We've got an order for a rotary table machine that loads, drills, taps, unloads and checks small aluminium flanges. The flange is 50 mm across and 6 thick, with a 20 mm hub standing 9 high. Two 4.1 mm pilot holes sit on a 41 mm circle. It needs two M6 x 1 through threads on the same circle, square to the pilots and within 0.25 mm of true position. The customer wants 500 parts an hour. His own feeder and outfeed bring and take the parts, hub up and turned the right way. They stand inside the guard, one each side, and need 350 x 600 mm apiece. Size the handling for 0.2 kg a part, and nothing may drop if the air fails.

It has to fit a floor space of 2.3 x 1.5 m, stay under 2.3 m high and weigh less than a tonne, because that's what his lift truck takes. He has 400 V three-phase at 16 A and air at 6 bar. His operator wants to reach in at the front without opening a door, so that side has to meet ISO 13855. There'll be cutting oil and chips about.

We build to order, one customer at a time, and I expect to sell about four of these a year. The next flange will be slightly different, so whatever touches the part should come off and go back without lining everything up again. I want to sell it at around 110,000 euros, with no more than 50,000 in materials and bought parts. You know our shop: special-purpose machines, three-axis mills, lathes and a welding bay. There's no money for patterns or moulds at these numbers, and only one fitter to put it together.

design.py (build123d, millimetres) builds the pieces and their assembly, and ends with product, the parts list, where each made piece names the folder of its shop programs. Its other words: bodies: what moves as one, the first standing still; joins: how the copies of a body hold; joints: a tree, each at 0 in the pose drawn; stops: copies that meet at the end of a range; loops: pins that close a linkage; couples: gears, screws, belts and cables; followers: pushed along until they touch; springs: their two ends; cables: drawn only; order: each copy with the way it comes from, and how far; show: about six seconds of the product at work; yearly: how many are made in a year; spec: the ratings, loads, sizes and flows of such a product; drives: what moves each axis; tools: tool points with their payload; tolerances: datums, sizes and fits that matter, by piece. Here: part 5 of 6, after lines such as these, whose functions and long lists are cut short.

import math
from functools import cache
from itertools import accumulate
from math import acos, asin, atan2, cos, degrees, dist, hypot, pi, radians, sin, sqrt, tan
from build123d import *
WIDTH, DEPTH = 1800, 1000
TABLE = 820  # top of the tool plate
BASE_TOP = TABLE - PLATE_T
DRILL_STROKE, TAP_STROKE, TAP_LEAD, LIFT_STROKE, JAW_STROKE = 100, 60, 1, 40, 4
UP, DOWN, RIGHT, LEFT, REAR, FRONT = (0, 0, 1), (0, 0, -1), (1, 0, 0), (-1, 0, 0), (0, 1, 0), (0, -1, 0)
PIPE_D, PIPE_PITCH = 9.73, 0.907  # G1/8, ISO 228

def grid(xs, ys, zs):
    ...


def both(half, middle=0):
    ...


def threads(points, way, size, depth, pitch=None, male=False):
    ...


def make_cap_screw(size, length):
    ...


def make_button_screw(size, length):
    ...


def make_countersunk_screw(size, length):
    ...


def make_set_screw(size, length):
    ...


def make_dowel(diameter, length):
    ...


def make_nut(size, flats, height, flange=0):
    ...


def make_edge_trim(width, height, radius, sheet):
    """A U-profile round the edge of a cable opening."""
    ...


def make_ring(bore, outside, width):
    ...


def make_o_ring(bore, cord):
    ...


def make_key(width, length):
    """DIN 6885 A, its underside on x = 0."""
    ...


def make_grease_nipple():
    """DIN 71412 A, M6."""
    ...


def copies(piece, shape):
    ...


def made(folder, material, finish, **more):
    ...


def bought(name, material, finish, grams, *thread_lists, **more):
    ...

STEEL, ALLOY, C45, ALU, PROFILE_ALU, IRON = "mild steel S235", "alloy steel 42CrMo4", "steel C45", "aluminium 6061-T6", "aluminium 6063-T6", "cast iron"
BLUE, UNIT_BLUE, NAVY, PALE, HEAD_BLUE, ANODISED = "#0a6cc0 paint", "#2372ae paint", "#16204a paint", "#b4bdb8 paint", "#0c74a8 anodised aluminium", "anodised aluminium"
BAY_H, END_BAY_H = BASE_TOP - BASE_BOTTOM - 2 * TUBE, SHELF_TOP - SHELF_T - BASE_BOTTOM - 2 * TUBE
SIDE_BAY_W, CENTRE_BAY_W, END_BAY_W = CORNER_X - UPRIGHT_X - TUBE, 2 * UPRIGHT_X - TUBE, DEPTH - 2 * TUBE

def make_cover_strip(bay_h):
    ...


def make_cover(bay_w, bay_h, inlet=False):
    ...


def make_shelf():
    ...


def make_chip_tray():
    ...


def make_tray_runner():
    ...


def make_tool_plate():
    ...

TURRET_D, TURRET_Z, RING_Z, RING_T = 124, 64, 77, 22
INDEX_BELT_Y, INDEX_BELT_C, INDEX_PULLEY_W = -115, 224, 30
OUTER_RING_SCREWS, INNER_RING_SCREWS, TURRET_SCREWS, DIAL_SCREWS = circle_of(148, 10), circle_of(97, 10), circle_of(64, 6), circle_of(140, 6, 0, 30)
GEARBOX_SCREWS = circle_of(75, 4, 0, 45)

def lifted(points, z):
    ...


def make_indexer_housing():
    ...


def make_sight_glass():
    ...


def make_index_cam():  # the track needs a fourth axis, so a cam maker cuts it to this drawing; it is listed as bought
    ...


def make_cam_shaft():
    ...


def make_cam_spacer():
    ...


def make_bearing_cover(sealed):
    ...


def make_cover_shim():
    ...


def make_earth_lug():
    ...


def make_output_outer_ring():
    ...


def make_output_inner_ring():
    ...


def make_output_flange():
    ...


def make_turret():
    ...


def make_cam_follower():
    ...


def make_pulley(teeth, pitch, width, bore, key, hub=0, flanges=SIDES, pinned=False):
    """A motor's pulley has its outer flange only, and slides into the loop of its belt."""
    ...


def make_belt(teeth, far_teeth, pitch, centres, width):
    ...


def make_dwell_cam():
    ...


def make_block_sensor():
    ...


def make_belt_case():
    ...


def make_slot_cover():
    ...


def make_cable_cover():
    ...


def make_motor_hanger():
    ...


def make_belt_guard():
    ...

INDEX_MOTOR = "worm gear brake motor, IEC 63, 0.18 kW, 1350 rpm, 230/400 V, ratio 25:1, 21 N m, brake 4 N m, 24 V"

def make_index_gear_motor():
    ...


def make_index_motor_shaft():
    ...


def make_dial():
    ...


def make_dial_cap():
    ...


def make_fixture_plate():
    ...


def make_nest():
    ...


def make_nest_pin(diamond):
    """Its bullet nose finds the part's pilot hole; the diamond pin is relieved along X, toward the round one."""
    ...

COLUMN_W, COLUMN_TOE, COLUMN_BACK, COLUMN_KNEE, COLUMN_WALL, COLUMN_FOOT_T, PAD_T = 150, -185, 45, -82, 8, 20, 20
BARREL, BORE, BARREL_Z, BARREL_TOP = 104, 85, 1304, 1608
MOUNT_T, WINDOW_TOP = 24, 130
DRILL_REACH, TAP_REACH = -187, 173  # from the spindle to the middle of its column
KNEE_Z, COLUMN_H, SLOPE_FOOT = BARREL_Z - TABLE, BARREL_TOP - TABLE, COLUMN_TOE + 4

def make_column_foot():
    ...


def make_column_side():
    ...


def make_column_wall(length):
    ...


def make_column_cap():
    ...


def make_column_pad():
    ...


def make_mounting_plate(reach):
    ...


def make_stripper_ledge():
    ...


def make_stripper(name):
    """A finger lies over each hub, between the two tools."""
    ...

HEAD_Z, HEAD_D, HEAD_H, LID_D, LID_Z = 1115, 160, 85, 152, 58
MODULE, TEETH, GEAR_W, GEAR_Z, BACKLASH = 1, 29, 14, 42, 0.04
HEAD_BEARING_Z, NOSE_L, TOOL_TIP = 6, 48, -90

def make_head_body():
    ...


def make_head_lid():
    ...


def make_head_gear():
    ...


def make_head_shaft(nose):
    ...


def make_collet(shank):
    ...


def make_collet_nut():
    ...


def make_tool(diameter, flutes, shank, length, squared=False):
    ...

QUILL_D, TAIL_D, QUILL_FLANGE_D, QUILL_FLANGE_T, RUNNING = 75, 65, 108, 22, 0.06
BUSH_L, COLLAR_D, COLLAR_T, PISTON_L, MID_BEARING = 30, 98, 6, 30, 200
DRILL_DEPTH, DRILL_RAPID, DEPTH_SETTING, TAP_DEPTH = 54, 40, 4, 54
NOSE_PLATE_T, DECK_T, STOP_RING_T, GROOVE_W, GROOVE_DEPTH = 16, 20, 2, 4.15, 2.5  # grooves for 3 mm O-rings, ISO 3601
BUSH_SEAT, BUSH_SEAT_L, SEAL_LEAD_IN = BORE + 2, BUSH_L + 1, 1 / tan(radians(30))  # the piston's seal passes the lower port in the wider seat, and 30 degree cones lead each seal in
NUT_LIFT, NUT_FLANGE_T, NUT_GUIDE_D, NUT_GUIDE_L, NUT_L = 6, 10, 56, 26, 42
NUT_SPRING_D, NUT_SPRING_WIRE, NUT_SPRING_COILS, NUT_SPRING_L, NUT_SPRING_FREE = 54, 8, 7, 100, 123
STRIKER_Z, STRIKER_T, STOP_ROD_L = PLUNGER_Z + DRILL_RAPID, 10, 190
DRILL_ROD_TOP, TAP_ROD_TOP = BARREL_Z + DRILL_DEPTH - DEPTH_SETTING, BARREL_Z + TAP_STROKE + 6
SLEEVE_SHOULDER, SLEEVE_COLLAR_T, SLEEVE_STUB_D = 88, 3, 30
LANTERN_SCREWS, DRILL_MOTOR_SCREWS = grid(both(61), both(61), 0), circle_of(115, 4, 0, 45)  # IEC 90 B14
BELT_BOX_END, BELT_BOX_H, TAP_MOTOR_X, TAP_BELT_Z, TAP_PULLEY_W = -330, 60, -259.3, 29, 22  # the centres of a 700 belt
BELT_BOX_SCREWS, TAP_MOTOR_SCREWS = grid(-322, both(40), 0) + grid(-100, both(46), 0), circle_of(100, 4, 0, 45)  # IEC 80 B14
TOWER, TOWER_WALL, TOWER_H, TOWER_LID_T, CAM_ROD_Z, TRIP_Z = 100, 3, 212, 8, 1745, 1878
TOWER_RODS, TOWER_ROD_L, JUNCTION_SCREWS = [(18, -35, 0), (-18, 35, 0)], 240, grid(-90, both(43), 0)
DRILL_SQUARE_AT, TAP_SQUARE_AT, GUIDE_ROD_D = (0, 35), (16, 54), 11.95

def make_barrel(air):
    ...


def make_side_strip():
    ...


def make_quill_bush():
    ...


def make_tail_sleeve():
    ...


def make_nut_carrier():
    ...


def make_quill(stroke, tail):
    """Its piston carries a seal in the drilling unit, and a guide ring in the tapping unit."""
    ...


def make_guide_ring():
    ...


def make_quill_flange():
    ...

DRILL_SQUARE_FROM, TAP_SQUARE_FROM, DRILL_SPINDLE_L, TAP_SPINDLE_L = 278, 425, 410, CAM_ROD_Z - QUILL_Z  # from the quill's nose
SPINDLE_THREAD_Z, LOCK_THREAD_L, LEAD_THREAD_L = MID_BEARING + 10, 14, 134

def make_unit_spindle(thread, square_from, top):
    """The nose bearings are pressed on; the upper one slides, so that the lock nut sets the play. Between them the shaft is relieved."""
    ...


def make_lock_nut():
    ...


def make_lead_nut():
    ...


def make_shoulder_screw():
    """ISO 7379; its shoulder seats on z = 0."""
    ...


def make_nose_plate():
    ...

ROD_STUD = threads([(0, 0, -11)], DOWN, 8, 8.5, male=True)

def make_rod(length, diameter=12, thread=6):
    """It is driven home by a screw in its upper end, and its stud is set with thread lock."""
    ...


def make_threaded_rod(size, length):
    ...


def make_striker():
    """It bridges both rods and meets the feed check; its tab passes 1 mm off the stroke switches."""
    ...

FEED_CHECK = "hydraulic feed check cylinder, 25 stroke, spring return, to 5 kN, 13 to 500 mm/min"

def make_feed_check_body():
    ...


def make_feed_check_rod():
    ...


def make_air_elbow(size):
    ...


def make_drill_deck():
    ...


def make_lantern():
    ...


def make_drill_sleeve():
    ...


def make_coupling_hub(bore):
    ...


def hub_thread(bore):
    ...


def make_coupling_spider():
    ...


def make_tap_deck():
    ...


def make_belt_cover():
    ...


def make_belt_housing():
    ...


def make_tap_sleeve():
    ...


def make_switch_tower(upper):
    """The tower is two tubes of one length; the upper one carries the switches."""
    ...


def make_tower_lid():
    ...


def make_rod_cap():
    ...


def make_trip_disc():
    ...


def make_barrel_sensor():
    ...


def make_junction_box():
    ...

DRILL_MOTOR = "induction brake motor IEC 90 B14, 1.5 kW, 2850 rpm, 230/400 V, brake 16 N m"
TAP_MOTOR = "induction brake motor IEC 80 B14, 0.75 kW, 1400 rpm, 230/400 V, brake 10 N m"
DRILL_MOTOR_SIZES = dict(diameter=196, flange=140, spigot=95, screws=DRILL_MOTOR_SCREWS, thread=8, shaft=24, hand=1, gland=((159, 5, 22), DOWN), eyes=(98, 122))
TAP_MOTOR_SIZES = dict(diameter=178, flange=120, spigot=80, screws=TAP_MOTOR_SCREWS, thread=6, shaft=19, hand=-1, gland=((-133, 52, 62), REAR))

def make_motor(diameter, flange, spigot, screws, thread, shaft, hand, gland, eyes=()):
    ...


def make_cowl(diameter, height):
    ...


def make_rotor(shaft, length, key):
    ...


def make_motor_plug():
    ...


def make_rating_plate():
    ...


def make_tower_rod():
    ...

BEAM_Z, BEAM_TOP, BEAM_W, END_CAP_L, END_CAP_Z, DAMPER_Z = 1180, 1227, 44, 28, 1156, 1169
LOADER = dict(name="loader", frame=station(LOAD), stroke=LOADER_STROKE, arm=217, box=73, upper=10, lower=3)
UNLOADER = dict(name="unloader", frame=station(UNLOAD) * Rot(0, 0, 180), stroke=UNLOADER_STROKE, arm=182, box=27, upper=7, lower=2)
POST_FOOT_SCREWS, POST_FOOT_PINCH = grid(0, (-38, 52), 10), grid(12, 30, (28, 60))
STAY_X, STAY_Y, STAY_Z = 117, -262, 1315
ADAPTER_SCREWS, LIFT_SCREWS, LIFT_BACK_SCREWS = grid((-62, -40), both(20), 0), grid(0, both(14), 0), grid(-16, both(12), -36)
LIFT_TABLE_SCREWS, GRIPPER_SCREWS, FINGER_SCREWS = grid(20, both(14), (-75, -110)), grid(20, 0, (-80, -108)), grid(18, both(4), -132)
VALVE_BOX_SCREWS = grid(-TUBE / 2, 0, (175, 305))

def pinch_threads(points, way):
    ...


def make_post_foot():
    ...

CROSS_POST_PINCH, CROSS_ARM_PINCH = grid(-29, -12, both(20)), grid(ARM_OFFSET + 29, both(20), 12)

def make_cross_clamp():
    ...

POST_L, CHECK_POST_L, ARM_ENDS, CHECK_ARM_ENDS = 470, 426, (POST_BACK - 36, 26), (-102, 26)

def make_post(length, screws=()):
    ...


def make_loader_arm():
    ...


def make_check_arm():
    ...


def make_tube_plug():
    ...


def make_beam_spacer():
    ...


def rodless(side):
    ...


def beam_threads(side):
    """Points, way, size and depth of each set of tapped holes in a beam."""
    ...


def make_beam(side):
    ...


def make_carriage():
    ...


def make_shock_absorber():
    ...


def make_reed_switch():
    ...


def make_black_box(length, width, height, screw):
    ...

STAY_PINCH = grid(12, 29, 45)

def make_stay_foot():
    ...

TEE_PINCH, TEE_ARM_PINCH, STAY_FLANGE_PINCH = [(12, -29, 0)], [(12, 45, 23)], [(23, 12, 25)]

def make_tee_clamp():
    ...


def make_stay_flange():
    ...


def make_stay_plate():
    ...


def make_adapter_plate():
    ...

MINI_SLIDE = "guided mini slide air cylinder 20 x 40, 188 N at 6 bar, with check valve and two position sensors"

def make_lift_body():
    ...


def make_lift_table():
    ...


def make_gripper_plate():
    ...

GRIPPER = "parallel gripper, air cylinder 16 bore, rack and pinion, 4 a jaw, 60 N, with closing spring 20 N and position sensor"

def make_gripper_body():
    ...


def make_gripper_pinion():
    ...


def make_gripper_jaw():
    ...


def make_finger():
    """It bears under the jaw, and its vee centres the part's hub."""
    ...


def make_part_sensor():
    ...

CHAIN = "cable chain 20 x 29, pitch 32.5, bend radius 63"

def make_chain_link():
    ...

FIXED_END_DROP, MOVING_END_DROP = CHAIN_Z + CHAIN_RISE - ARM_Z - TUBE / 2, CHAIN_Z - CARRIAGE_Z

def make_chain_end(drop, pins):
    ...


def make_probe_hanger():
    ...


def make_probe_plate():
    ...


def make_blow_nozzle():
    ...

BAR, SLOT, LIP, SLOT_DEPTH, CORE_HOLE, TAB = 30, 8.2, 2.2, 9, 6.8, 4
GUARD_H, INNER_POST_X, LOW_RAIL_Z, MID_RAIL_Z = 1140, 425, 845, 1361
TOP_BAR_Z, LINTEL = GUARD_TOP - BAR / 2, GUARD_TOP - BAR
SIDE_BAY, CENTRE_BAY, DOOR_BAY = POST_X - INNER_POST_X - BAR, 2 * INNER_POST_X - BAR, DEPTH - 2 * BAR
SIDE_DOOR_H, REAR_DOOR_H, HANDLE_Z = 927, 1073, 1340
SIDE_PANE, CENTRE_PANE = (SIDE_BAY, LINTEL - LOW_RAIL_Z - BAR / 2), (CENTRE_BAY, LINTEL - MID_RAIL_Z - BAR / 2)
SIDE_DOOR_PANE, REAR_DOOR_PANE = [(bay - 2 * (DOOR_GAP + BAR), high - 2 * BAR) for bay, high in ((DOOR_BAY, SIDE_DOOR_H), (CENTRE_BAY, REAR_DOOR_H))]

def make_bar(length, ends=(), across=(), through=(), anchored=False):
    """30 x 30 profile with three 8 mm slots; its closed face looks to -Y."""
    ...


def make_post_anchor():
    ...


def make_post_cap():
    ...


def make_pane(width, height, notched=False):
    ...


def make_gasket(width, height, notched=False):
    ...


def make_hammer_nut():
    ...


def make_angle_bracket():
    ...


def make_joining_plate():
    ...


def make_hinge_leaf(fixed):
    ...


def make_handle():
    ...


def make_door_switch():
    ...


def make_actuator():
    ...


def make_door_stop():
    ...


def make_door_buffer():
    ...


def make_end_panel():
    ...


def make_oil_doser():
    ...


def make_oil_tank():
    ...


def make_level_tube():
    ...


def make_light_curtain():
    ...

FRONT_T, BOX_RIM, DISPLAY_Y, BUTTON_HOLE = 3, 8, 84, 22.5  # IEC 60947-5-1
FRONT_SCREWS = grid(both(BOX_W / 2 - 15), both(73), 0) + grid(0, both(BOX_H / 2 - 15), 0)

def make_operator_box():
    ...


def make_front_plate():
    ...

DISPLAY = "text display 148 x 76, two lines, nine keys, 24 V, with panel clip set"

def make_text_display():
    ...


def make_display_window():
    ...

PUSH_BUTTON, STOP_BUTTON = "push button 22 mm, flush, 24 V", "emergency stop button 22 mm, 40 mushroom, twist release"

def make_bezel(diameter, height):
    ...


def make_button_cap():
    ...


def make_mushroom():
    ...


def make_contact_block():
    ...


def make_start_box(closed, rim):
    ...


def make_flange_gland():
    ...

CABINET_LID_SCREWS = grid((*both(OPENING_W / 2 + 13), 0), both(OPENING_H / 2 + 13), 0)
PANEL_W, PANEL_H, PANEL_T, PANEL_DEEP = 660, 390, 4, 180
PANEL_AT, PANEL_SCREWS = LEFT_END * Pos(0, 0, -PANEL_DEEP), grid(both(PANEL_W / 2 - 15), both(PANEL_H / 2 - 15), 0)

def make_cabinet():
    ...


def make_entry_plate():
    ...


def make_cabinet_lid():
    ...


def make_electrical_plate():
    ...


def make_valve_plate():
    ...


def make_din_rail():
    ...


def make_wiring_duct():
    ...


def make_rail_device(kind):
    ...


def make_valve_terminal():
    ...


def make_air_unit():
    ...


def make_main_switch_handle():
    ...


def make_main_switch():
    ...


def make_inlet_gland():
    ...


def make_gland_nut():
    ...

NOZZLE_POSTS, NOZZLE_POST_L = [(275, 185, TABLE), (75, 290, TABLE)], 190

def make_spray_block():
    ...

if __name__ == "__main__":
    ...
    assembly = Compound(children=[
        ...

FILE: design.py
        *copies("End cover strip", make_cover_strip(END_BAY_H)),  # End cover strip
        *copies("Side cover", make_cover(SIDE_BAY_W, BAY_H)),  # Side cover
        *copies("Centre cover", make_cover(CENTRE_BAY_W, BAY_H)),  # Centre cover
        *copies("End cover", make_cover(END_BAY_W, END_BAY_H, inlet=True)),  # End cover
        *copies("Shelf washer", make_ring(8.4, 24, 2)),  # Shelf washer
        *copies("Shelf", make_shelf()),  # Shelf
        *copies("Chip tray", make_chip_tray()),  # Chip tray
        *copies("Tray runner", make_tray_runner()),  # Tray runner
        *copies("Tool plate", make_tool_plate()),  # Tool plate
        *copies("Indexer housing", make_indexer_housing()),  # Indexer housing
        *copies("Oil sight glass", make_sight_glass()),  # Oil sight glass
        *copies("Index cam", make_index_cam()),  # Index cam
        *copies("Cam shaft", make_cam_shaft()),  # Cam shaft
        *copies("Cam spacer", make_cam_spacer()),  # Cam spacer
        *copies("Front bearing cover", make_bearing_cover(sealed=True)),  # Front bearing cover
        *copies("Rear bearing cover", make_bearing_cover(sealed=False)),  # Rear bearing cover
        *copies("Cover shim", make_cover_shim()),  # Cover shim
        *copies("Earth lug", make_earth_lug()),  # Earth lug
        *copies("Output bearing outer ring", make_output_outer_ring()),  # Output bearing outer ring
        *copies("Output bearing inner ring", make_output_inner_ring()),  # Output bearing inner ring
        *copies("Output flange", make_output_flange()),  # Output flange
        *copies("Follower turret", make_turret()),  # Follower turret
        *copies("Cam follower", make_cam_follower()),  # Cam follower
        *copies("Index pulley", make_pulley(24, 8, INDEX_PULLEY_W, 16, 5, pinned=True)),  # Index pulley
        *copies("Index motor pulley", make_pulley(24, 8, INDEX_PULLEY_W, 16, 5, flanges=[1])),  # Index motor pulley
        *copies("Index belt", make_belt(24, 24, 8, INDEX_BELT_C, 20)),  # Index belt
        *copies("Dwell cam", make_dwell_cam()),  # Dwell cam
        *copies("Block sensor", make_block_sensor()),  # Block sensor
        *copies("Belt case", make_belt_case()),  # Belt case
        *copies("Slot cover", make_slot_cover()),  # Slot cover
        *copies("Cable cover", make_cable_cover()),  # Cable cover
        *copies("Motor hanger", make_motor_hanger()),  # Motor hanger
        *copies("Belt guard", make_belt_guard()),  # Belt guard
        *copies("Index gear motor", make_index_gear_motor()),  # Index gear motor
        *copies("Index motor shaft", make_index_motor_shaft()),  # Index motor shaft
        *copies("Key 6x32", make_key(6, 32)),  # Key 6x32
        *copies("Key 5x20", make_key(5, 20)),  # Key 5x20
        *copies("Cover O-ring", make_o_ring(56.5, 2)),  # Cover O-ring
        *copies("Large washer", make_ring(6.4, 24, 3)),  # Large washer
        *copies("Washer M6", make_ring(6.4, 17, 3)),  # Washer M6
        *copies("Dial", make_dial()),  # Dial
        *copies("Dial cap", make_dial_cap()),  # Dial cap
        *copies("Fixture plate", make_fixture_plate()),  # Fixture plate
        *copies("Nest", make_nest()),  # Nest
        *copies("Nest pin", make_nest_pin(diamond=False)),  # Nest pin
        *copies("Nest diamond pin", make_nest_pin(diamond=True)),  # Nest diamond pin
        *copies("Locking washer", make_ring(8.7, 13.5, 2.5)),  # Locking washer
        *copies("Column foot", make_column_foot()),  # Column foot
        *copies("Column side", make_column_side()),  # Column side
        *copies("Column back", make_column_wall(COLUMN_H - COLUMN_WALL - COLUMN_FOOT_T)),  # Column back
        *copies("Column slope", make_column_wall(KNEE_Z - WINDOW_TOP + 6)),  # Column slope
        *copies("Column cap", make_column_cap()),  # Column cap
        *copies("Column pad", make_column_pad()),  # Column pad
        *copies("Stripper ledge", make_stripper_ledge()),  # Stripper ledge
        *copies("Drill stripper", make_stripper("drill")),  # Drill stripper
        *copies("Tap stripper", make_stripper("tap")),  # Tap stripper
        *copies("Drill mounting plate", make_mounting_plate(DRILL_REACH)),  # Drill mounting plate
        *copies("Tap mounting plate", make_mounting_plate(TAP_REACH)),  # Tap mounting plate
        *copies("Washer M10", make_ring(10.5, 22, 4)),  # Washer M10
        *copies("Column edge trim", make_edge_trim(40, 90, 15, COLUMN_WALL)),  # Column edge trim
        *copies("Head body", make_head_body()),  # Head body
        *copies("Head lid", make_head_lid()),  # Head lid
        *copies("Head gear", make_head_gear()),  # Head gear
        *copies("Head spindle", make_head_shaft(nose=True)),  # Head spindle
        *copies("Idler shaft", make_head_shaft(nose=False)),  # Idler shaft
        *copies("Collet", make_collet(5)),  # Collet
        *copies("Tap collet", make_collet(4.5)),  # Tap collet
        *copies("Collet nut", make_collet_nut()),  # Collet nut
        *copies("Twist drill", make_tool(5, 2, 5, 62)),  # Twist drill
        *copies("Machine tap", make_tool(6, 3, 4.5, 66, squared=True)),  # Machine tap
        *copies("Key 4x12", make_key(4, 12)),  # Key 4x12
        *copies("Spacer ring", make_ring(12.1, 15.6, LID_Z - GEAR_Z - GEAR_W)),  # Spacer ring
        *copies("Drill barrel", make_barrel(air=True)),  # Drill barrel
        *copies("Tap barrel", make_barrel(air=False)),  # Tap barrel
        *copies("Side strip", make_side_strip()),  # Side strip
        *copies("Quill bush", make_quill_bush()),  # Quill bush
        *copies("Tail sleeve", make_tail_sleeve()),  # Tail sleeve
        *copies("Nut carrier", make_nut_carrier()),  # Nut carrier
        *copies("Drill quill", make_quill(DRILL_DEPTH + DEPTH_SETTING, tail=130)),  # Drill quill
        *copies("Tap quill", make_quill(TAP_STROKE, tail=0)),  # Tap quill
        *copies("Guide ring", make_guide_ring()),  # Guide ring
        *copies("Quill flange", make_quill_flange()),  # Quill flange
        *copies("Drill spindle", make_unit_spindle(LOCK_THREAD_L, DRILL_SQUARE_FROM, DRILL_SPINDLE_L)),  # Drill spindle
        *copies("Tap lead screw spindle", make_unit_spindle(LEAD_THREAD_L, TAP_SQUARE_FROM, TAP_SPINDLE_L)),  # Tap lead screw spindle
        *copies("Lock nut", make_lock_nut()),  # Lock nut
        *copies("Lead nut", make_lead_nut()),  # Lead nut
        *copies("Lead nut spring", make_ring(NUT_SPRING_D - 2 * NUT_SPRING_WIRE, NUT_SPRING_D, NUT_SPRING_L)),  # Lead nut spring
        *copies("Shoulder screw", make_shoulder_screw()),  # Shoulder screw
        *copies("Grease nipple", make_grease_nipple()),  # Grease nipple
        *copies("Nose plate", make_nose_plate()),  # Nose plate
        *copies("Drill guide rod", make_rod(DRILL_ROD_TOP - HEAD_Z - HEAD_H, GUIDE_ROD_D, 8)),  # Drill guide rod
        *copies("Guide rod", make_rod(TAP_ROD_TOP - HEAD_Z - HEAD_H, GUIDE_ROD_D)),  # Guide rod
        *copies("Cam rod", make_rod(TRIP_Z - 3 - CAM_ROD_Z)),  # Cam rod
        *copies("Stop rod", make_threaded_rod(8, STOP_ROD_L)),  # Stop rod
        *copies("Depth stop", make_nut(8, 13, 8, flange=17.9)),  # Depth stop
        *copies("Striker", make_striker()),  # Striker
        *copies("Feed check body", make_feed_check_body()),  # Feed check body
        *copies("Feed check rod", make_feed_check_rod()),  # Feed check rod
        *copies("Air elbow", make_air_elbow(PIPE_D)),  # Air elbow
        *copies("Bearing stop ring", make_ring(41, COLLAR_D - 1, STOP_RING_T)),  # Bearing stop ring
        *copies("Drill deck", make_drill_deck()),  # Drill deck
        *copies("Motor lantern", make_lantern()),  # Motor lantern
        *copies("Drill coupling sleeve", make_drill_sleeve()),  # Drill coupling sleeve
        *copies("Sleeve coupling hub", make_coupling_hub(SLEEVE_STUB_D)),  # Sleeve coupling hub
        *copies("Motor coupling hub", make_coupling_hub(24)),  # Motor coupling hub
        *copies("Coupling spider", make_coupling_spider()),  # Coupling spider
        *copies("Key 8x20", make_key(8, 20)),  # Key 8x20
        *copies("Tap deck", make_tap_deck()),  # Tap deck
        *copies("Belt cover", make_belt_cover()),  # Belt cover
        *copies("Belt housing", make_belt_housing()),  # Belt housing
        *copies("Tap drive sleeve", make_tap_sleeve()),  # Tap drive sleeve
        *copies("Switch tower", make_switch_tower(upper=True)),  # Switch tower
        *copies("Tower base", make_switch_tower(upper=False)),  # Tower base
        *copies("Tower lid", make_tower_lid()),  # Tower lid
        *copies("Rod cap", make_rod_cap()),  # Rod cap
        *copies("Trip disc", make_trip_disc()),  # Trip disc
        *copies("Sensor nut", make_nut(12, 17, 4)),  # Sensor nut
        *copies("Barrel sensor", make_barrel_sensor()),  # Barrel sensor
        *copies("Junction box", make_junction_box()),  # Junction box
        *copies("Drill motor", make_motor(**DRILL_MOTOR_SIZES)),  # Drill motor
        *copies("Tap motor", make_motor(**TAP_MOTOR_SIZES)),  # Tap motor
        *copies("Drill motor cowl", make_cowl(196, 137)),  # Drill motor cowl
        *copies("Tap motor cowl", make_cowl(178, 124)),  # Tap motor cowl
        *copies("Drill motor rotor", make_rotor(24, 50, 8)),  # Drill motor rotor
        *copies("Tap motor rotor", make_rotor(19, 40, 6)),  # Tap motor rotor
        *copies("Drill motor plug", make_motor_plug()),  # Drill motor plug
        *copies("Tap motor plug", make_motor_plug()),  # Tap motor plug
        *copies("Tap motor rating plate", make_rating_plate()),  # Tap motor rating plate
        *copies("Spindle pulley", make_pulley(48, 5, TAP_PULLEY_W, 25, 8, hub=2)),  # Spindle pulley
        *copies("Motor pulley", make_pulley(24, 5, TAP_PULLEY_W, 19, 6, hub=20, flanges=[-1])),  # Motor pulley
        *copies("Tap belt", make_belt(48, 24, 5, -TAP_MOTOR_X, 15)),  # Tap belt
        *copies("Tower rod", make_tower_rod()),  # Tower rod
        *copies("O-ring 75", make_o_ring(QUILL_D, 3)),  # O-ring 75
        *copies("O-ring 80", make_o_ring(BORE - 2 * GROOVE_DEPTH, 3)),  # O-ring 80
        *copies("O-ring 82", make_o_ring(BUSH_SEAT - 2 * GROOVE_DEPTH, 3)),  # O-ring 82
        *copies("O-ring 65", make_o_ring(TAIL_D, 3)),  # O-ring 65
        *copies("Post foot", make_post_foot()),  # Post foot
        *copies("Cross clamp", make_cross_clamp()),  # Cross clamp
        *copies("Loader post", make_post(POST_L)),  # Loader post
        *copies("Check post", make_post(CHECK_POST_L, VALVE_BOX_SCREWS)),  # Check post
        *copies("Loader arm", make_loader_arm()),  # Loader arm
        *copies("Check arm", make_check_arm()),  # Check arm
        *copies("Tube plug", make_tube_plug()),  # Tube plug
        *copies("Beam spacer", make_beam_spacer()),  # Beam spacer
        *copies("Loader beam", make_beam(LOADER)),  # Loader beam
        *copies("Unloader beam", make_beam(UNLOADER)),  # Unloader beam
        *copies("Loader carriage", make_carriage()),  # Loader carriage
        *copies("Unloader carriage", make_carriage()),  # Unloader carriage
        *copies("Shock absorber", make_shock_absorber()),  # Shock absorber
        *copies("Flow control", make_air_elbow(5)),  # Flow control
        *copies("Reed switch", make_reed_switch()),  # Reed switch
        *copies("Distributor box", make_black_box(150, 32, 43, 62)),  # Distributor box
        *copies("Valve box", make_black_box(160, 62, 52, 65)),  # Valve box
        *copies("Stay foot", make_stay_foot()),  # Stay foot
        *copies("Stay post", make_ring(34, 40, STAY_Z - TABLE + 20)),  # Stay post
        *copies("Stay arm", make_ring(24, 30, -STAY_Y - BEAM_W / 2 - 35)),  # Stay arm
        *copies("Tee clamp", make_tee_clamp()),  # Tee clamp
        *copies("Stay flange", make_stay_flange()),  # Stay flange
        *copies("Stay plate", make_stay_plate()),  # Stay plate
        *copies("Adapter plate", make_adapter_plate()),  # Adapter plate
        *copies("Lift body", make_lift_body()),  # Lift body
        *copies("Lift table", make_lift_table()),  # Lift table
        *copies("Gripper plate", make_gripper_plate()),  # Gripper plate
        *copies("Gripper body", make_gripper_body()),  # Gripper body
        *copies("Gripper pinion", make_gripper_pinion()),  # Gripper pinion
        *copies("Gripper jaw", make_gripper_jaw()),  # Gripper jaw
        *copies("Gripper finger", make_finger()),  # Gripper finger
        *copies("Part sensor", make_part_sensor()),  # Part sensor
        *copies("Chain link", make_chain_link()),  # Chain link
        *copies("Chain fixed end", make_chain_end(FIXED_END_DROP, pins=False)),  # Chain fixed end
        *copies("Chain moving end", make_chain_end(MOVING_END_DROP, pins=True)),  # Chain moving end
        *copies("Probe hanger", make_probe_hanger()),  # Probe hanger
        *copies("Probe plate", make_probe_plate()),  # Probe plate
        *copies("Blow nozzle", make_blow_nozzle()),  # Blow nozzle
        *copies("Corner post", make_bar(GUARD_H, across=(LOW_RAIL_Z - BASE_TOP, GUARD_H - BAR / 2), anchored=True)),  # Corner post
        *copies("Inner post", make_bar(LINTEL - TABLE, ends=(0, 1), across=(LOW_RAIL_Z - TABLE,))),  # Inner post
        *copies("Top bar", make_bar(WIDTH - 2 * BAR, ends=(0, 1), across=both(INNER_POST_X, WIDTH / 2 - BAR))),  # Top bar
        *copies("Low rail", make_bar(SIDE_BAY, ends=(0, 1))),  # Low rail
        *copies("Middle rail", make_bar(CENTRE_BAY)),  # Middle rail
        *copies("Roof bar", make_bar(DOOR_BAY)),  # Roof bar
        *copies("Doser rail", make_bar(SIDE_BAY + 2 * BAR, across=(BAR / 2, SIDE_BAY + 1.5 * BAR))),  # Doser rail
        *copies("Side door stile", make_bar(SIDE_DOOR_H, through=(BAR / 2, SIDE_DOOR_H - BAR / 2))),  # Side door stile
        *copies("Side door rail", make_bar(SIDE_DOOR_PANE[0], ends=(0, 1))),  # Side door rail
        *copies("Rear door stile", make_bar(REAR_DOOR_H, through=(BAR / 2, REAR_DOOR_H - BAR / 2))),  # Rear door stile
        *copies("Rear door rail", make_bar(REAR_DOOR_PANE[0], ends=(0, 1))),  # Rear door rail
        *copies("Post anchor", make_post_anchor()),  # Post anchor
        *copies("Post cap", make_post_cap()),  # Post cap
        *copies("Side pane", make_pane(*SIDE_PANE)),  # Side pane
        *copies("Centre pane", make_pane(*CENTRE_PANE, notched=True)),  # Centre pane
        *copies("Side door pane", make_pane(*SIDE_DOOR_PANE)),  # Side door pane
        *copies("Rear door pane", make_pane(*REAR_DOOR_PANE)),  # Rear door pane
        *copies("Side gasket", make_gasket(*SIDE_PANE)),  # Side gasket
        *copies("Centre gasket", make_gasket(*CENTRE_PANE, notched=True)),  # Centre gasket
        *copies("Side door gasket", make_gasket(*SIDE_DOOR_PANE)),  # Side door gasket
        *copies("Rear door gasket", make_gasket(*REAR_DOOR_PANE)),  # Rear door gasket
        *copies("Hammer nut", make_hammer_nut()),  # Hammer nut
        *copies("Angle bracket", make_angle_bracket()),  # Angle bracket
        *copies("Joining plate", make_joining_plate()),  # Joining plate
        *copies("Hinge fixed leaf", make_hinge_leaf(fixed=True)),  # Hinge fixed leaf
        *copies("Hinge moving leaf", make_hinge_leaf(fixed=False)),  # Hinge moving leaf
        *copies("Door handle", make_handle()),  # Door handle
        *copies("Door switch", make_door_switch()),  # Door switch
        *copies("Switch actuator", make_actuator()),  # Switch actuator
        *copies("Door buffer", make_door_buffer()),  # Door buffer
        *copies("Door stop", make_door_stop()),  # Door stop
        *copies("End panel", make_end_panel()),  # End panel
        *copies("Oil doser", make_oil_doser()),  # Oil doser
        *copies("Oil tank", make_oil_tank()),  # Oil tank
        *copies("Oil level tube", make_level_tube()),  # Oil level tube
        *copies("Light curtain", make_light_curtain()),  # Light curtain
        *copies("Operator box", make_operator_box()),  # Operator box
        *copies("Front plate", make_front_plate()),  # Front plate
        *copies("Text display", make_text_display()),  # Text display
        *copies("Display window", make_display_window()),  # Display window
        *copies("Button bezel", make_bezel(29, 9)),  # Button bezel
        *copies("Emergency stop disc", make_bezel(60, 1.5)),  # Emergency stop disc
        *copies("Green button", make_button_cap()),  # Green button
        *copies("Black button", make_button_cap()),  # Black button
        *copies("Red button", make_button_cap()),  # Red button
        *copies("Emergency stop", make_mushroom()),  # Emergency stop
        *copies("Contact block", make_contact_block()),  # Contact block
        *copies("Start box base", make_start_box(0, 26)),  # Start box base
        *copies("Start box lid", make_start_box(52, 26)),  # Start box lid
        *copies("Flange gland", make_flange_gland()),  # Flange gland
        *copies("Switch cabinet", make_cabinet()),  # Switch cabinet
        *copies("Cable entry plate", make_entry_plate()),  # Cable entry plate
        *copies("Cabinet lid", make_cabinet_lid()),  # Cabinet lid
        *copies("Electrical plate", make_electrical_plate()),  # Electrical plate
        *copies("Valve plate", make_valve_plate()),  # Valve plate
        *copies("DIN rail", make_din_rail()),  # DIN rail
        *copies("Wiring duct", make_wiring_duct()),  # Wiring duct
        *copies("Terminal row", make_rail_device("Terminal row")),  # Terminal row
        *copies("PLC", make_rail_device("PLC")),  # PLC
        *copies("Safety relay", make_rail_device("Safety relay")),  # Safety relay
        *copies("Curtain relay", make_rail_device("Curtain relay")),  # Curtain relay
        *copies("Coupling relay", make_rail_device("Coupling relay")),  # Coupling relay
        *copies("Power supply", make_rail_device("Power supply")),  # Power supply
        *copies("Brake rectifier", make_rail_device("Brake rectifier")),  # Brake rectifier
        *copies("Index motor breaker", make_rail_device("Index motor breaker")),  # Index motor breaker
        *copies("Tap motor breaker", make_rail_device("Tap motor breaker")),  # Tap motor breaker
        *copies("Drill motor breaker", make_rail_device("Drill motor breaker")),  # Drill motor breaker
        *copies("Line breaker", make_rail_device("Line breaker")),  # Line breaker
        *copies("Contactor", make_rail_device("Contactor")),  # Contactor
        *copies("Inverter", make_rail_device("Inverter")),  # Inverter
        *copies("Valve terminal", make_valve_terminal()),  # Valve terminal
        *copies("Air service unit", make_air_unit()),  # Air service unit
        *copies("Main switch handle", make_main_switch_handle()),  # Main switch handle
        *copies("Main switch", make_main_switch()),  # Main switch
        *copies("Inlet gland", make_inlet_gland()),  # Inlet gland
        *copies("Gland nut", make_gland_nut()),  # Gland nut
        *copies("Earth nut", make_nut(5, 8, 5, flange=11.8)),  # Earth nut
        *copies("Nozzle post", make_rod(NOZZLE_POST_L)),  # Nozzle post
        *copies("Spray block", make_spray_block()),  # Spray block
        *copies("Screw M8x30", make_cap_screw(8, 30)),  # Screw M8x30
        *copies("Countersunk screw M8x35", make_countersunk_screw(8, 35)),  # Countersunk screw M8x35
        *copies("Button screw M4x6", make_button_screw(4, 6)),  # Button screw M4x6
        *copies("Button screw M4x8", make_button_screw(4, 8)),  # Button screw M4x8
        *copies("Screw M6x12", make_cap_screw(6, 12)),  # Screw M6x12
        *copies("Button screw M6x25, thread lock", make_button_screw(6, 25)),  # Button screw M6x25, thread lock
        *copies("Button screw M6x12, thread lock", make_button_screw(6, 12)),  # Button screw M6x12, thread lock
        *copies("Screw M5x16", make_cap_screw(5, 16)),  # Screw M5x16
        *copies("Screw M5x25", make_cap_screw(5, 25)),  # Screw M5x25
        *copies("Screw M5x16, thread lock", make_cap_screw(5, 16)),  # Screw M5x16, thread lock
        *copies("Screw M6x35, thread lock", make_cap_screw(6, 35)),  # Screw M6x35, thread lock
        *copies("Button screw M6x16, thread lock", make_button_screw(6, 16)),  # Button screw M6x16, thread lock
        *copies("Screw M5x10", make_cap_screw(5, 10)),  # Screw M5x10
        *copies("Screw M5x60", make_cap_screw(5, 60)),  # Screw M5x60
        *copies("Screw M3x10", make_cap_screw(3, 10)),  # Screw M3x10
        *copies("Screw M4x12", make_cap_screw(4, 12)),  # Screw M4x12
        *copies("Screw M5x12", make_cap_screw(5, 12)),  # Screw M5x12
        *copies("Screw M8x25", make_cap_screw(8, 25)),  # Screw M8x25
        *copies("Dowel 4x12", make_dowel(4, 12)),  # Dowel 4x12
        *copies("Screw M10x40", make_cap_screw(10, 40)),  # Screw M10x40
        *copies("Screw M6x16", make_cap_screw(6, 16)),  # Screw M6x16
        *copies("Screw M6x25, thread lock", make_cap_screw(6, 25)),  # Screw M6x25, thread lock
        *copies("Dowel 5x20", make_dowel(5, 20)),  # Dowel 5x20
        *copies("Button screw M4x10", make_button_screw(4, 10)),  # Button screw M4x10
        *copies("Screw M8x100", make_cap_screw(8, 100)),  # Screw M8x100
        *copies("Screw M6x35", make_cap_screw(6, 35)),  # Screw M6x35
        *copies("Screw M6x16, thread lock", make_cap_screw(6, 16)),  # Screw M6x16, thread lock
        *copies("Screw M6x20", make_cap_screw(6, 20)),  # Screw M6x20
        *copies("Screw M8x40", make_cap_screw(8, 40)),  # Screw M8x40
        *copies("Screw M8x35", make_cap_screw(8, 35)),  # Screw M8x35
        *copies("Screw M6x25", make_cap_screw(6, 25)),  # Screw M6x25
        *copies("Screw M5x20", make_cap_screw(5, 20)),  # Screw M5x20
        *copies("Screw M3x12, thread lock", make_cap_screw(3, 12)),  # Screw M3x12, thread lock
        *copies("Screw M4x8", make_cap_screw(4, 8)),  # Screw M4x8
        *copies("Screw M4x20", make_cap_screw(4, 20)),  # Screw M4x20
        *copies("Screw M4x10", make_cap_screw(4, 10)),  # Screw M4x10
        *copies("Screw M4x16", make_cap_screw(4, 16)),  # Screw M4x16
        *copies("Dowel 6x45", make_dowel(6, 45)),  # Dowel 6x45
        *copies("Screw M5x12, thread lock", make_cap_screw(5, 12)),  # Screw M5x12, thread lock
        *copies("Button screw M8x20", make_button_screw(8, 20)),  # Button screw M8x20
        *copies("Set screw M5x8", make_set_screw(5, 8)),  # Set screw M5x8
        *copies("Set screw M4x4", make_set_screw(4, 4)),  # Set screw M4x4
        *copies("Screw M6x40", make_cap_screw(6, 40)),  # Screw M6x40
        *copies("Button screw M6x10", make_button_screw(6, 10)),  # Button screw M6x10
    ])

product = {
    "name": "Rotary table drilling and tapping machine",
    "yearly": 4,
    "pieces": {
        "Diamond pin 5x20": bought("diamond locating pin 5 x 20, hardened and ground, shank m6", "steel", "ground steel", 2.6),
        "Diamond pin 5x16": bought("diamond locating pin 5 x 16, hardened and ground, shank m6", "steel", "ground steel", 2.1),
        "Diamond pin 6x20": bought("diamond locating pin 6 x 20 with collar, hardened and ground, shank m6", "steel", "ground steel", 4),
        "Diamond pin 10x18": bought("diamond locating pin 10 x 18 with collar, hardened and ground, shank m6", "steel", "ground steel", 9),
        "Locating pin 6x20": bought("round locating pin 6 x 20 with collar, hardened and ground, shank m6", "steel", "ground steel", 4.6),
        "Nut M6": {"bought": "ISO4032 M6"},
        "Nut M8": {"bought": "ISO4032 M8"},
        "Shaft seal": bought("rotary shaft seal 17 x 30 x 7, type A, nbr", "rubber", "black rubber", 7.4),
        "Bearing 30203 outer ring": bought("taper roller bearing 30203, 17 x 40 x 13.25", "bearing steel 100Cr6", "ground steel", 25),
        "Bearing 30203 inner ring": bought("taper roller bearing 30203, 17 x 40 x 13.25", "bearing steel 100Cr6 ring and rollers, pressed steel cage", "ground steel", 50),
        "Circlip": bought("shaft circlip DIN 471 12 x 1, groove 11.5 x 1.1", "spring steel", "blackened spring steel", 0.496),
        "Bearing 6901 outer ring": {"bought": "BEARING 6901"},
        "Bearing 6901 inner ring": {"bought": "BEARING 6901"},
        "Bearing 6004 outer ring": {"bought": "BEARING 6004"},
        "Bearing 6004 inner ring": {"bought": "BEARING 6004"},
        "Bearing 6005 outer ring": {"bought": "BEARING 6005"},
        "Bearing 6005 inner ring": {"bought": "BEARING 6005"},
        "Corner upright": made("corner_upright", STEEL, BLUE),
        "Long rail": made("long_rail", STEEL, BLUE),
        "Middle upright": made("middle_upright", STEEL, BLUE),
        "Cross tube": made("cross_tube", STEEL, BLUE),
        "Foot plate": made("foot_plate", STEEL, BLUE),
        "Cap plate": made("cap_plate", STEEL, BLUE),
        "Levelling foot": bought("levelling foot M16 x 84, base 80 with rubber pad", "mild steel", "zinc steel", 330, threads([(0, 0, 105)], UP, 16, 84, male=True)),
        "Foot lock nut": {"bought": "ISO4035 M16"},
        "Weld bush M6": made("weld_bush_m6", STEEL, BLUE),
        "Weld bush M8": made("weld_bush_m8", STEEL, BLUE),
        "Earth stud": bought("weld-on earth stud M6 x 16 with ring lug and nut", "mild steel", "copper", 8),
        "Cover strip": made("cover_strip", STEEL, BLUE),
        "End cover strip": made("end_cover_strip", STEEL, BLUE),
        "Side cover": made("side_cover", "steel DC01", BLUE),
        "Centre cover": made("centre_cover", "steel DC01", BLUE),
        "End cover": made("end_cover", "steel DC01", BLUE),
        "Shelf washer": bought("wide washer ISO 7093, 8.4 x 24 x 2", "mild steel", "zinc steel", 6.2),
        "Shelf": made("shelf", "PVC", "#4a545e plastic"),
        "Chip tray": made("chip_tray", "galvanised steel DX51D", "zinc steel"),
        "Tray runner": made("tray_runner", STEEL, BLUE),
        "Tool plate": made("tool_plate", STEEL, "#c3ccc9 nickel"),
        "Indexer housing": made("indexer_housing", IRON, PALE),
        "Oil sight glass": bought("oil sight glass M16 x 1.5 with seal", "aluminium", "aluminium", 12, threads([(0, 0, 0)], UP, 16, 9, 1.5, True)),
        "Index cam": bought("barrel index cam, 6 stops, 300 degrees, hardened 60 HRC and ground", "case-hardening steel 16MnCr5", "ground steel", 700),
        "Cam shaft": made("cam_shaft", ALLOY, "steel"),
        "Cam spacer": made("cam_spacer", C45, "steel"),
        "Front bearing cover": made("front_bearing_cover", C45, "blackened steel"),
        "Rear bearing cover": made("rear_bearing_cover", C45, "blackened steel"),
        "Cover shim": made("cover_shim", "stainless steel 304", "stainless steel"),
        "Earth lug": bought("earth ring terminal M5, 2.5 mm2", "copper", "nickel", 1.5),
        "Output bearing outer ring": bought("bolted crossed roller bearing 80 x 165 x 22, static 50.9 kN", "bearing steel", "ground steel", 1479),
        "Output bearing inner ring": bought("bolted crossed roller bearing 80 x 165 x 22, static 50.9 kN", "bearing steel", "ground steel", 1121, threads(lifted(INNER_RING_SCREWS, RING_T), UP, 5, RING_T)),
        "Output flange": made("output_flange", C45, "steel"),
        "Follower turret": made("follower_turret", C45, "steel"),
        "Cam follower": bought("needle roller cam follower 19 x 11 for indexers, full complement, plain stud 8 x 11, stud load 4.7 kN", "bearing steel", "ground steel", 27),
        "Index pulley": bought("timing pulley HTD 8M, 24 teeth, 20 mm belt, bore 16 with keyway and dowel hole", "steel C45", "blackened steel", 520),
        "Index motor pulley": bought("timing pulley HTD 8M, 24 teeth, 20 mm belt, one flange, bore 16 with keyway", "steel C45", "blackened steel", 510),
        "Index belt": bought("timing belt HTD 8M, 20 wide, endless, 640 long", "rubber", "black rubber", 61, flexible=True),
        "Dwell cam": made("dwell_cam", STEEL, "zinc steel"),
        "Block sensor": bought("inductive proximity switch 8 x 8 x 40, range 2, 24 V PNP, M8 plug", "zinc", "#d8b020 plastic", 15),
        "Belt case": made("belt_case", ALU, PALE),
        "Slot cover": made("slot_cover", "acetal (POM)", "white plastic"),
        "Cable cover": made("cable_cover", ALU, "aluminium"),
        "Motor hanger": made("motor_hanger", STEEL, "zinc steel"),
        "Belt guard": made("belt_guard", "PVC", "#4a545e plastic"),
        "Index gear motor": bought(INDEX_MOTOR, "aluminium", UNIT_BLUE, 8200, threads(GEARBOX_SCREWS, UP, 6, 12)),
        "Index motor shaft": bought(INDEX_MOTOR, "steel C45", "steel", 700, threads([(0, 0, 52.5)], UP, 6, 12)),
        "Key 6x32": bought("parallel key DIN 6885 A 6 x 6 x 32", "steel C45", "steel", 9),
        "Key 5x20": bought("parallel key DIN 6885 A 5 x 5 x 20", "steel C45", "steel", 4),
        "Cover O-ring": {"bought": "ORING 56.5x2"},
        "Large washer": bought("shaft end washer 6.4 x 24 x 3", "mild steel", "zinc steel", 10),
        "Washer M6": bought("heavy washer DIN 7349, 6.4 x 17 x 3", "mild steel", "zinc steel", 4.6),
        "Dial": made("dial", ALU, "aluminium"),
        "Dial cap": made("dial_cap", "stainless steel 304", "stainless steel"),
        "Fixture plate": made("fixture_plate", C45, "steel"),
        "Nest": made("nest", ALLOY, "steel"),
        "Nest pin": bought("bullet-nose locating pin 4 x 40, round, hardened and ground, shank p6", "steel", "ground steel", 3.6),
        "Nest diamond pin": bought("bullet-nose locating pin 4 x 40, relieved, hardened and ground, shank p6", "steel", "ground steel", 3.5),
        "Locking washer": bought("wedge locking washer pair M8, 8.7 x 13.5 x 2.5", "spring steel", "zinc steel", 1.5),
        "Column foot": made("column_foot", STEEL, BLUE),
        "Column side": made("column_side", STEEL, BLUE),
        "Column back": made("column_back", STEEL, BLUE),
        "Column slope": made("column_slope", STEEL, BLUE),
        "Column cap": made("column_cap", STEEL, BLUE),
        "Column pad": made("column_pad", STEEL, BLUE),
        "Stripper ledge": made("stripper_ledge", STEEL, BLUE),
        "Drill stripper": made("drill_stripper", "stainless steel 304", "stainless steel"),
        "Tap stripper": made("tap_stripper", "stainless steel 304", "stainless steel"),
        "Drill mounting plate": made("drill_mounting_plate", STEEL, NAVY),
        "Tap mounting plate": made("tap_mounting_plate", STEEL, "#4a5a78 paint"),
        "Washer M10": bought("hardened washer 10.5 x 22 x 4", "steel C45", "blackened steel", 9),
        "Column edge trim": bought("edge protection grommet strip for 8 mm plate, 0.24 m", "rubber EPDM", "black rubber", 8),
        "Head body": made("head_body", "aluminium 7075-T6", HEAD_BLUE),
        "Head lid": made("head_lid", "aluminium 7075-T6", HEAD_BLUE),
        "Head gear": made("head_gear", ALLOY, "steel"),
        "Head spindle": made("head_spindle", ALLOY, "steel", threads=threads([(0, 0, -NOSE_L)], DOWN, 10, 8, 0.75, True)),
        "Idler shaft": made("idler_shaft", ALLOY, "steel"),
        "Collet": bought("spring collet ER8, 5 mm, ISO 15488", "spring steel", "ground steel", 1.6, flexible=True),
        "Tap collet": bought("spring collet ER8, 4.5 mm, ISO 15488", "spring steel", "ground steel", 1.9, flexible=True),
        "Collet nut": bought("clamping nut ER8, M10 x 0.75", "steel", "blackened steel", 7, threads([(0, 0, 7)], UP, 10, 8, 0.75)),
        "Twist drill": bought("stub twist drill 5 mm, HSS, DIN 1897", "tool steel", "blackened steel", 8),
        "Machine tap": bought("machine tap M6 x 1, HSS, shank 4.5, ISO 529", "tool steel", "steel", 9),
        "Key 4x12": bought("parallel key DIN 6885 A 4 x 4 x 12", "steel C45", "steel", 1.4),
        "Spacer ring": bought("spacer ring 12.1 x 15.6 x 2", "spring steel", "steel", 1.2),

        "Drill barrel": made("drill_barrel", ALU, UNIT_BLUE),
        "Tap barrel": made("tap_barrel", ALU, UNIT_BLUE),
        "Side strip": made("side_strip", STEEL, UNIT_BLUE),
        "Quill bush": made("quill_bush", "phosphor bronze", "bronze"),
        "Tail sleeve": made("tail_sleeve", IRON, "cast iron"),
        "Nut carrier": made("nut_carrier", IRON, "cast iron"),
        "Drill quill": made("drill_quill", C45, "blackened steel"),
        "Tap quill": made("tap_quill", C45, "blackened steel"),
        "Guide ring": bought("piston guide band 4 x 1.55, bronze-filled PTFE, cut from the roll for bore 85", "PTFE", "#6b4a2f plastic", 5, flexible=True),
        "Quill flange": made("quill_flange", C45, "blackened steel"),
        "Drill spindle": made("drill_spindle", ALLOY, "steel", threads=threads([(0, 0, SPINDLE_THREAD_Z)], DOWN, 20, LOCK_THREAD_L, 1, True)),
        "Tap lead screw spindle": made("tap_lead_screw_spindle", ALLOY, "steel", threads=threads([(0, 0, SPINDLE_THREAD_Z)], DOWN, 20, LEAD_THREAD_L, TAP_LEAD, True)),
        "Lock nut": bought("slotted lock nut KM4, M20 x 1, self-locking", "steel", "blackened steel", 19, threads([(0, 0, 6)], UP, 20, 6, 1)),
        "Lead nut": made("lead_nut", "phosphor bronze", "bronze", threads=threads([(0, 0, 0)], DOWN, 20, NUT_L, TAP_LEAD)),
        "Lead nut spring": made("lead_nut_spring", "spring steel", "steel"),
        "Shoulder screw": bought("shoulder screw ISO 7379, 6 x 16, M5, class 12.9", "steel", "blackened steel", 7, threads([(0, 0, 0)], UP, 5, 9.5, male=True)),
        "Grease nipple": bought("grease nipple DIN 71412 A, M6", "steel", "zinc steel", 2.6, threads([(0, 0, 0)], UP, 6, 5.5, male=True)),
        "Nose plate": made("nose_plate", IRON, UNIT_BLUE),
        "Drill guide rod": made("drill_guide_rod", ALLOY, "steel", threads=ROD_STUD),
        "Guide rod": made("guide_rod", ALLOY, "steel", threads=ROD_STUD),
        "Cam rod": made("cam_rod", C45, "steel", threads=ROD_STUD),
        "Stop rod": {"bought": f"ROD M8x{STOP_ROD_L}"},
        "Depth stop": bought("flange nut M8, DIN 6923", "steel", "zinc steel", 7, threads([(0, 0, 0)], DOWN, 8, 8)),
        "Striker": made("striker", STEEL, "zinc steel"),
        "Feed check body": bought(FEED_CHECK, "steel", "chrome", 450, threads([(0, 0, 0)], UP, 10, 14, male=True)),
        "Feed check rod": bought(FEED_CHECK, "steel", "chrome", 34),
        "Air elbow": bought("flow control elbow G1/8 with pilot-operated check valve, 8 mm tube", "brass", "nickel", 35, threads([(0, 0, 0)], UP, PIPE_D, 6.8, PIPE_PITCH, True)),
        "Bearing stop ring": made("bearing_stop_ring", "steel DC01", "steel"),
        "Drill deck": made("drill_deck", ALU, UNIT_BLUE),
        "Motor lantern": made("motor_lantern", ALU, UNIT_BLUE),
        "Drill coupling sleeve": made("drill_coupling_sleeve", ALLOY, "steel"),
        "Sleeve coupling hub": bought("jaw coupling hub, size 24, bore 30 with keyway", "steel", "blackened steel", 440, hub_thread(SLEEVE_STUB_D)),
        "Motor coupling hub": bought("jaw coupling hub, size 24, bore 24 with keyway", "steel", "blackened steel", 495, hub_thread(24)),
        "Coupling spider": bought("jaw coupling spider, size 24, 92 Shore A, 35 N m", "TPU", "#e07820 plastic", 17),
        "Key 8x20": bought("parallel key DIN 6885 A 8 x 7 x 20", "steel C45", "steel", 8),
        "Tap deck": made("tap_deck", ALU, UNIT_BLUE),
        "Belt cover": made("belt_cover", "steel DC01", UNIT_BLUE),
        "Belt housing": made("belt_housing", ALU, UNIT_BLUE),
        "Tap drive sleeve": made("tap_drive_sleeve", ALLOY, "steel"),
        "Switch tower": made("switch_tower", PROFILE_ALU, UNIT_BLUE),
        "Tower base": made("tower_base", PROFILE_ALU, UNIT_BLUE),
        "Tower lid": made("tower_lid", ALU, UNIT_BLUE),
        "Rod cap": made("rod_cap", ALU, "aluminium"),
        "Trip disc": made("trip_disc", STEEL, "zinc steel"),
        "Sensor nut": bought("thin lock nut M12 x 1", "brass", "nickel", 4, threads([(0, 0, 0)], DOWN, 12, 4, 1)),
        "Barrel sensor": bought("inductive proximity switch M12 x 1, range 4, 24 V PNP, NO and NC outputs, 200 mA, 4-pin M8 plug", "brass", "nickel", 25, threads([(0, 0, 0)], DOWN, 12, 34, 1, True)),
        "Junction box": bought("junction box 76 x 70 x 72 with terminals and gland", "aluminium", UNIT_BLUE, 320),
        "Drill motor": bought(DRILL_MOTOR, "aluminium", UNIT_BLUE, 14000, threads(DRILL_MOTOR_SCREWS, DOWN, 8, 17)),
        "Tap motor": bought(TAP_MOTOR, "aluminium", UNIT_BLUE, 10000, threads(TAP_MOTOR_SCREWS, DOWN, 6, 17)),
        "Drill motor cowl": bought(DRILL_MOTOR, "mild steel", "#2f86bd paint", 600),
        "Tap motor cowl": bought(TAP_MOTOR, "mild steel", "#2f86bd paint", 500),
        "Drill motor rotor": bought(DRILL_MOTOR, "steel C45", "steel", 3900),
        "Tap motor rotor": bought(TAP_MOTOR, "steel C45", "steel", 3000, threads([(0, 0, -40)], DOWN, 6, 12)),
        "Drill motor plug": bought(DRILL_MOTOR, "PA6", "light grey plastic", 6),
        "Tap motor plug": bought(TAP_MOTOR, "PA6", "light grey plastic", 6),
        "Tap motor rating plate": bought(TAP_MOTOR, "aluminium", "white paint", 10),
        "Spindle pulley": bought("timing pulley HTD 5M, 48 teeth, 15 mm belt, bore 25 with keyway", "aluminium", "aluminium", 230),
        "Motor pulley": bought("timing pulley HTD 5M, 24 teeth, 15 mm belt, one flange, bore 19 with keyway", "steel C45", "blackened steel", 194),
        "Tap belt": bought("timing belt HTD 5M, 15 wide, endless, 700 long", "rubber", "black rubber", 40, flexible=True),
        "Tower rod": bought("stud M6 x 240, threaded at both ends", "mild steel", "zinc steel", 52, threads(grid(0, 0, (18, TOWER_ROD_L)), UP, 6, 18, male=True)),
        "O-ring 75": {"bought": "ORING 75x3"},
        "O-ring 80": {"bought": "ORING 80x3"},
        "O-ring 82": {"bought": "ORING 82x3"},
        "O-ring 65": {"bought": "ORING 65x3"},
        "Post foot": bought("foot clamp for 40 square tube", "aluminium", "aluminium", 420, pinch_threads(POST_FOOT_PINCH, RIGHT)),
        "Cross clamp": bought("cross clamp for 40 square tubes", "aluminium", "aluminium", 620, pinch_threads(CROSS_POST_PINCH, FRONT), pinch_threads(CROSS_ARM_PINCH, UP)),
        "Loader post": made("loader_post", PROFILE_ALU, "#8f958c anodised aluminium"),
        "Check post": made("check_post", PROFILE_ALU, "#8f958c anodised aluminium"),
        "Loader arm": made("loader_arm", PROFILE_ALU, "aluminium"),
        "Check arm": made("check_arm", PROFILE_ALU, "aluminium"),
        "Tube plug": bought("ribbed plug for square tube 40 x 40", "LDPE", "black plastic", 8),
        "Beam spacer": made("beam_spacer", ALU, "aluminium"),
        "Loader beam": bought(rodless(LOADER), "aluminium", "aluminium", 2900, *[threads(*holes) for holes in beam_threads(LOADER)]),
        "Unloader beam": bought(rodless(UNLOADER), "aluminium", "aluminium", 2500, *[threads(*holes) for holes in beam_threads(UNLOADER)]),
        "Loader carriage": bought(rodless(LOADER), "aluminium", "aluminium", 520, threads(ADAPTER_SCREWS, DOWN, 5, 12)),
        "Unloader carriage": bought(rodless(UNLOADER), "aluminium", "aluminium", 520, threads(ADAPTER_SCREWS, DOWN, 5, 12)),
        "Shock absorber": bought("hydraulic shock absorber M12 with stop sleeve", "steel", "blackened steel", 45, threads([(0, 0, 0)], UP, 12, END_CAP_L, male=True)),
        "Flow control": bought("one-way flow control elbow M5, 4 mm tube", "brass", "nickel", 8, threads([(0, 0, 0)], UP, 5, 3.5, male=True)),
        "Reed switch": bought("cylinder position sensor, reed, 24 V, with slot clip", "PA6", "black plastic", 3),
        "Distributor box": bought("valve box, one 5/3 closed-centre and two 5/2 solenoid valves and eight sensor sockets, 24 V", "PA6", "black plastic", 300),
        "Valve box": bought("valve box, lift valve, blow-off valve, back-pressure switch and four sensor sockets, 24 V", "PA6", "black plastic", 450),
        "Stay foot": bought("flange foot clamp for 40 round tube", "aluminium", "aluminium", 480, pinch_threads(STAY_PINCH, RIGHT)),
        "Stay post": made("stay_post", "stainless steel 304", "polished stainless steel"),
        "Stay arm": made("stay_arm", "stainless steel 304", "polished stainless steel"),
        "Tee clamp": bought("tee clamp for 40 and 30 round tubes", "aluminium", "aluminium", 380, pinch_threads(TEE_PINCH + TEE_ARM_PINCH, RIGHT)),
        "Stay flange": bought("flange clamp for 30 round tube", "aluminium", "aluminium", 190, pinch_threads(STAY_FLANGE_PINCH, REAR)),
        "Stay plate": made("stay_plate", ALU, "aluminium"),
        "Adapter plate": made("adapter_plate", ALU, "aluminium"),
        "Lift body": bought(MINI_SLIDE, "aluminium", "aluminium", 230, threads(LIFT_SCREWS, UP, 5, 12), threads(LIFT_BACK_SCREWS, LEFT, 5, 12)),
        "Lift table": bought(MINI_SLIDE, "aluminium", "aluminium", 140, threads(LIFT_TABLE_SCREWS, RIGHT, 4, 8)),
        "Gripper plate": made("gripper_plate", ALU, "aluminium"),
        "Gripper body": bought(GRIPPER, "aluminium", "aluminium", 130, threads(GRIPPER_SCREWS, RIGHT, 4, 8)),
        "Gripper pinion": bought(GRIPPER, "steel", "steel", 3.5),
        "Gripper jaw": bought(GRIPPER, "steel", "blackened steel", 16, threads([(14, y, z) for _, y, z in FINGER_SCREWS], RIGHT, 3, 9)),
        "Gripper finger": made("gripper_finger", ALLOY, "steel"),
        "Part sensor": bought("optical part sensor, 24 V PNP, on its bracket", "PA6", "black plastic", 30),
        "Chain link": bought(CHAIN, "PA6", "black plastic", 14),
        "Chain fixed end": bought("cable chain end bracket with bores", "PA6", "black plastic", 16),
        "Chain moving end": bought("cable chain end bracket with pins", "PA6", "black plastic", 16),
        "Probe hanger": made("probe_hanger", ALU, "aluminium"),
        "Probe plate": made("probe_plate", ALU, "aluminium"),
        "Blow nozzle": bought("push-in fitting M5 with blow nozzle, 4 mm tube", "brass", "nickel", 6, threads([(0, 0, 0)], UP, 5, 6, male=True)),
        "Corner post": made("corner_post", PROFILE_ALU, ANODISED),
        "Inner post": made("inner_post", PROFILE_ALU, ANODISED),
        "Top bar": made("top_bar", PROFILE_ALU, ANODISED),
        "Low rail": made("low_rail", PROFILE_ALU, ANODISED),
        "Middle rail": made("middle_rail", PROFILE_ALU, ANODISED),
        "Roof bar": made("roof_bar", PROFILE_ALU, ANODISED),
        "Doser rail": made("doser_rail", PROFILE_ALU, ANODISED),
        "Side door stile": made("side_door_stile", PROFILE_ALU, ANODISED),
        "Side door rail": made("side_door_rail", PROFILE_ALU, ANODISED),
        "Rear door stile": made("rear_door_stile", PROFILE_ALU, ANODISED),
        "Rear door rail": made("rear_door_rail", PROFILE_ALU, ANODISED),
        "Post anchor": bought("profile connector anchor, M8 stud", "steel", "zinc steel", 8, threads([(0, 0, 0)], UP, 8, 8, male=True)),
        "Post cap": bought("end cap for profile 30 x 30", "PA6", "black plastic", 3),
        "Side pane": made("side_pane", "PC", "clear"),
        "Centre pane": made("centre_pane", "PC", "clear"),
        "Side door pane": made("side_door_pane", "PC", "clear"),
        "Rear door pane": made("rear_door_pane", "PC", "clear"),
        "Side gasket": bought("glazing strip for slot 8, 4 mm pane, 3.0 m", "rubber EPDM", "black rubber", 150),
        "Centre gasket": bought("glazing strip for slot 8, 4 mm pane, 2.1 m", "rubber EPDM", "black rubber", 105),
        "Side door gasket": bought("glazing strip for slot 8, 4 mm pane, 3.5 m", "rubber EPDM", "black rubber", 175),
        "Rear door gasket": bought("glazing strip for slot 8, 4 mm pane, 3.6 m", "rubber EPDM", "black rubber", 180),
        "Hammer nut": bought("hammer nut for profile 30, slot 8, M6, steel", "mild steel", "zinc steel", 3.2, threads([(0, 0, 1.6)], UP, 6, 5.8)),
        "Angle bracket": bought("die-cast angle bracket 28 x 28 for profile 30", "aluminium", "aluminium", 20),
        "Joining plate": made("joining_plate", ALU, "aluminium"),
        "Hinge fixed leaf": bought("door hinge 50 x 54 for profile 30", "zinc", "black paint", 45),
        "Hinge moving leaf": bought("door hinge 50 x 54 for profile 30", "zinc", "black paint", 40),
        "Door handle": bought("bow handle, 132 centres", "PA6", "black plastic", 60),
        "Door switch": bought("safety door switch with guard locking 1000 N, 24 V to unlock, separate actuator, 2 NC, latching 30 N", "PA6-GF30", "black plastic", 280),
        "Switch actuator": bought("angled actuator for the safety door switch", "stainless steel", "black paint", 20),
        "Door buffer": bought("self-adhesive rubber door buffer", "rubber", "black rubber", 8),
        "Door stop": made("door_stop", "stainless steel 304", "stainless steel"),
        "End panel": made("end_panel", "aluminium 5052-H32", ANODISED),
        "Oil doser": bought("minimum quantity oil doser, 3 l, air driven, 24 V valve", "aluminium", "aluminium", 900),
        "Oil tank": bought("minimum quantity oil doser, 3 l, air driven, 24 V valve", "PC", "#7fa845 plastic", 2400),
        "Oil level tube": bought("minimum quantity oil doser, 3 l, air driven, 24 V valve", "PC", "#c8b432 plastic", 7),
        "Light curtain": bought("slim safety light curtain, type 4, sender or receiver, 13 x 30 x 520, 14 mm resolution, 9 ms, 24 V", "aluminium", ANODISED, 260),
        "Operator box": bought("control enclosure 250 x 350 x 110, IP65", "aluminium", "#46525c paint", 2600, threads(lifted(FRONT_SCREWS, -FRONT_T), UP, 4, 10)),
        "Front plate": made("front_plate", "aluminium 5052-H32", "#c9d0cc anodised aluminium"),
        "Text display": bought(DISPLAY, "ABS", "#9fa8a3 plastic", 230),
        "Display window": bought(DISPLAY, "PC", "#3d7a66 plastic", 10),
        "Button bezel": bought(PUSH_BUTTON, "PA6", "black plastic", 10, threads([(0, 0, 0)], UP, 22, 18, 1, True)),
        "Emergency stop disc": bought(STOP_BUTTON, "PA6", "#e6d814 plastic", 14, threads([(0, 0, 0)], UP, 22, 18, 1, True)),
        "Green button": bought(PUSH_BUTTON, "PA6", "#10a060 plastic", 3),
        "Black button": bought(PUSH_BUTTON, "PA6", "black plastic", 3),
        "Red button": bought(PUSH_BUTTON, "PA6", "#d8282c plastic", 3),
        "Emergency stop": bought(STOP_BUTTON, "PA6", "#d8282c plastic", 20),
        "Contact block": bought("ring nut with contact block, 2 contacts, 24 V, screw terminals", "PA6", "dark grey plastic", 20, threads([(0, 0, 0)], UP, 22, 8, 1)),
        "Start box base": bought("push button enclosure, one hole", "PC", "white plastic", 60),
        "Start box lid": bought("push button enclosure, one hole", "PC", "#39434e plastic", 50),
        "Flange gland": bought("cable gland on a two-hole flange, with an insert for two cables", "PA6", "white plastic", 12),
        "Switch cabinet": bought("sheet steel enclosure 900 x 480 x 210, IP55, with fixing lugs", "mild steel", BLUE, 13900, threads(CABINET_LID_SCREWS, UP, 6, 10), threads(lifted(PANEL_SCREWS, -PANEL_DEEP - PANEL_T), UP, 6, 12)),
        "Cable entry plate": bought("cable entry plate with 20 sealing glands and strain relief, IP65", "PA6", "light grey plastic", 170),
        "Cabinet lid": bought("screwed lid with foamed gasket for the enclosure, 730 x 460", "mild steel", BLUE, 5270),
        "Electrical plate": made("electrical_plate", STEEL, "zinc steel"),
        "Valve plate": made("valve_plate", STEEL, "zinc steel"),
        "DIN rail": bought("mounting rail 35 x 7.5, EN 60715, 600 long", "mild steel", "zinc steel", 200),
        "Wiring duct": bought("wiring duct 25 x 40, 600 long", "PVC", "grey plastic", 150),
        "Terminal row": bought("row of rail terminals 2.5 mm2, 24 A, with earth terminals, clip-on", "PA6 V0", "grey plastic", 600),
        "PLC": bought("PLC 24 V, 32 inputs, 24 outputs, rail clip", "PC-ABS V0", "dark grey plastic", 700),
        "Safety relay": bought("safety relay 24 V, two channels, monitored reset, rail clip", "PA6 V0", "#e6c814 plastic", 300),
        "Curtain relay": bought("safety relay 24 V for a light curtain, semiconductor outputs, 5 ms, automatic reset, rail clip", "PA6 V0", "#e6c814 plastic", 250),
        "Coupling relay": bought("coupling relay, coil 24 V DC, 20 mA, picks up from 17 V, with diode, contact 6 A, rail clip", "PA6 V0", "light grey plastic", 60),
        "Power supply": bought("power supply 230 V to 24 V 5 A, fused, rail clip", "aluminium", "aluminium", 650),
        "Brake rectifier": bought("brake rectifier 230 V 1 A, rail clip", "PA6 V0", "black plastic", 80),
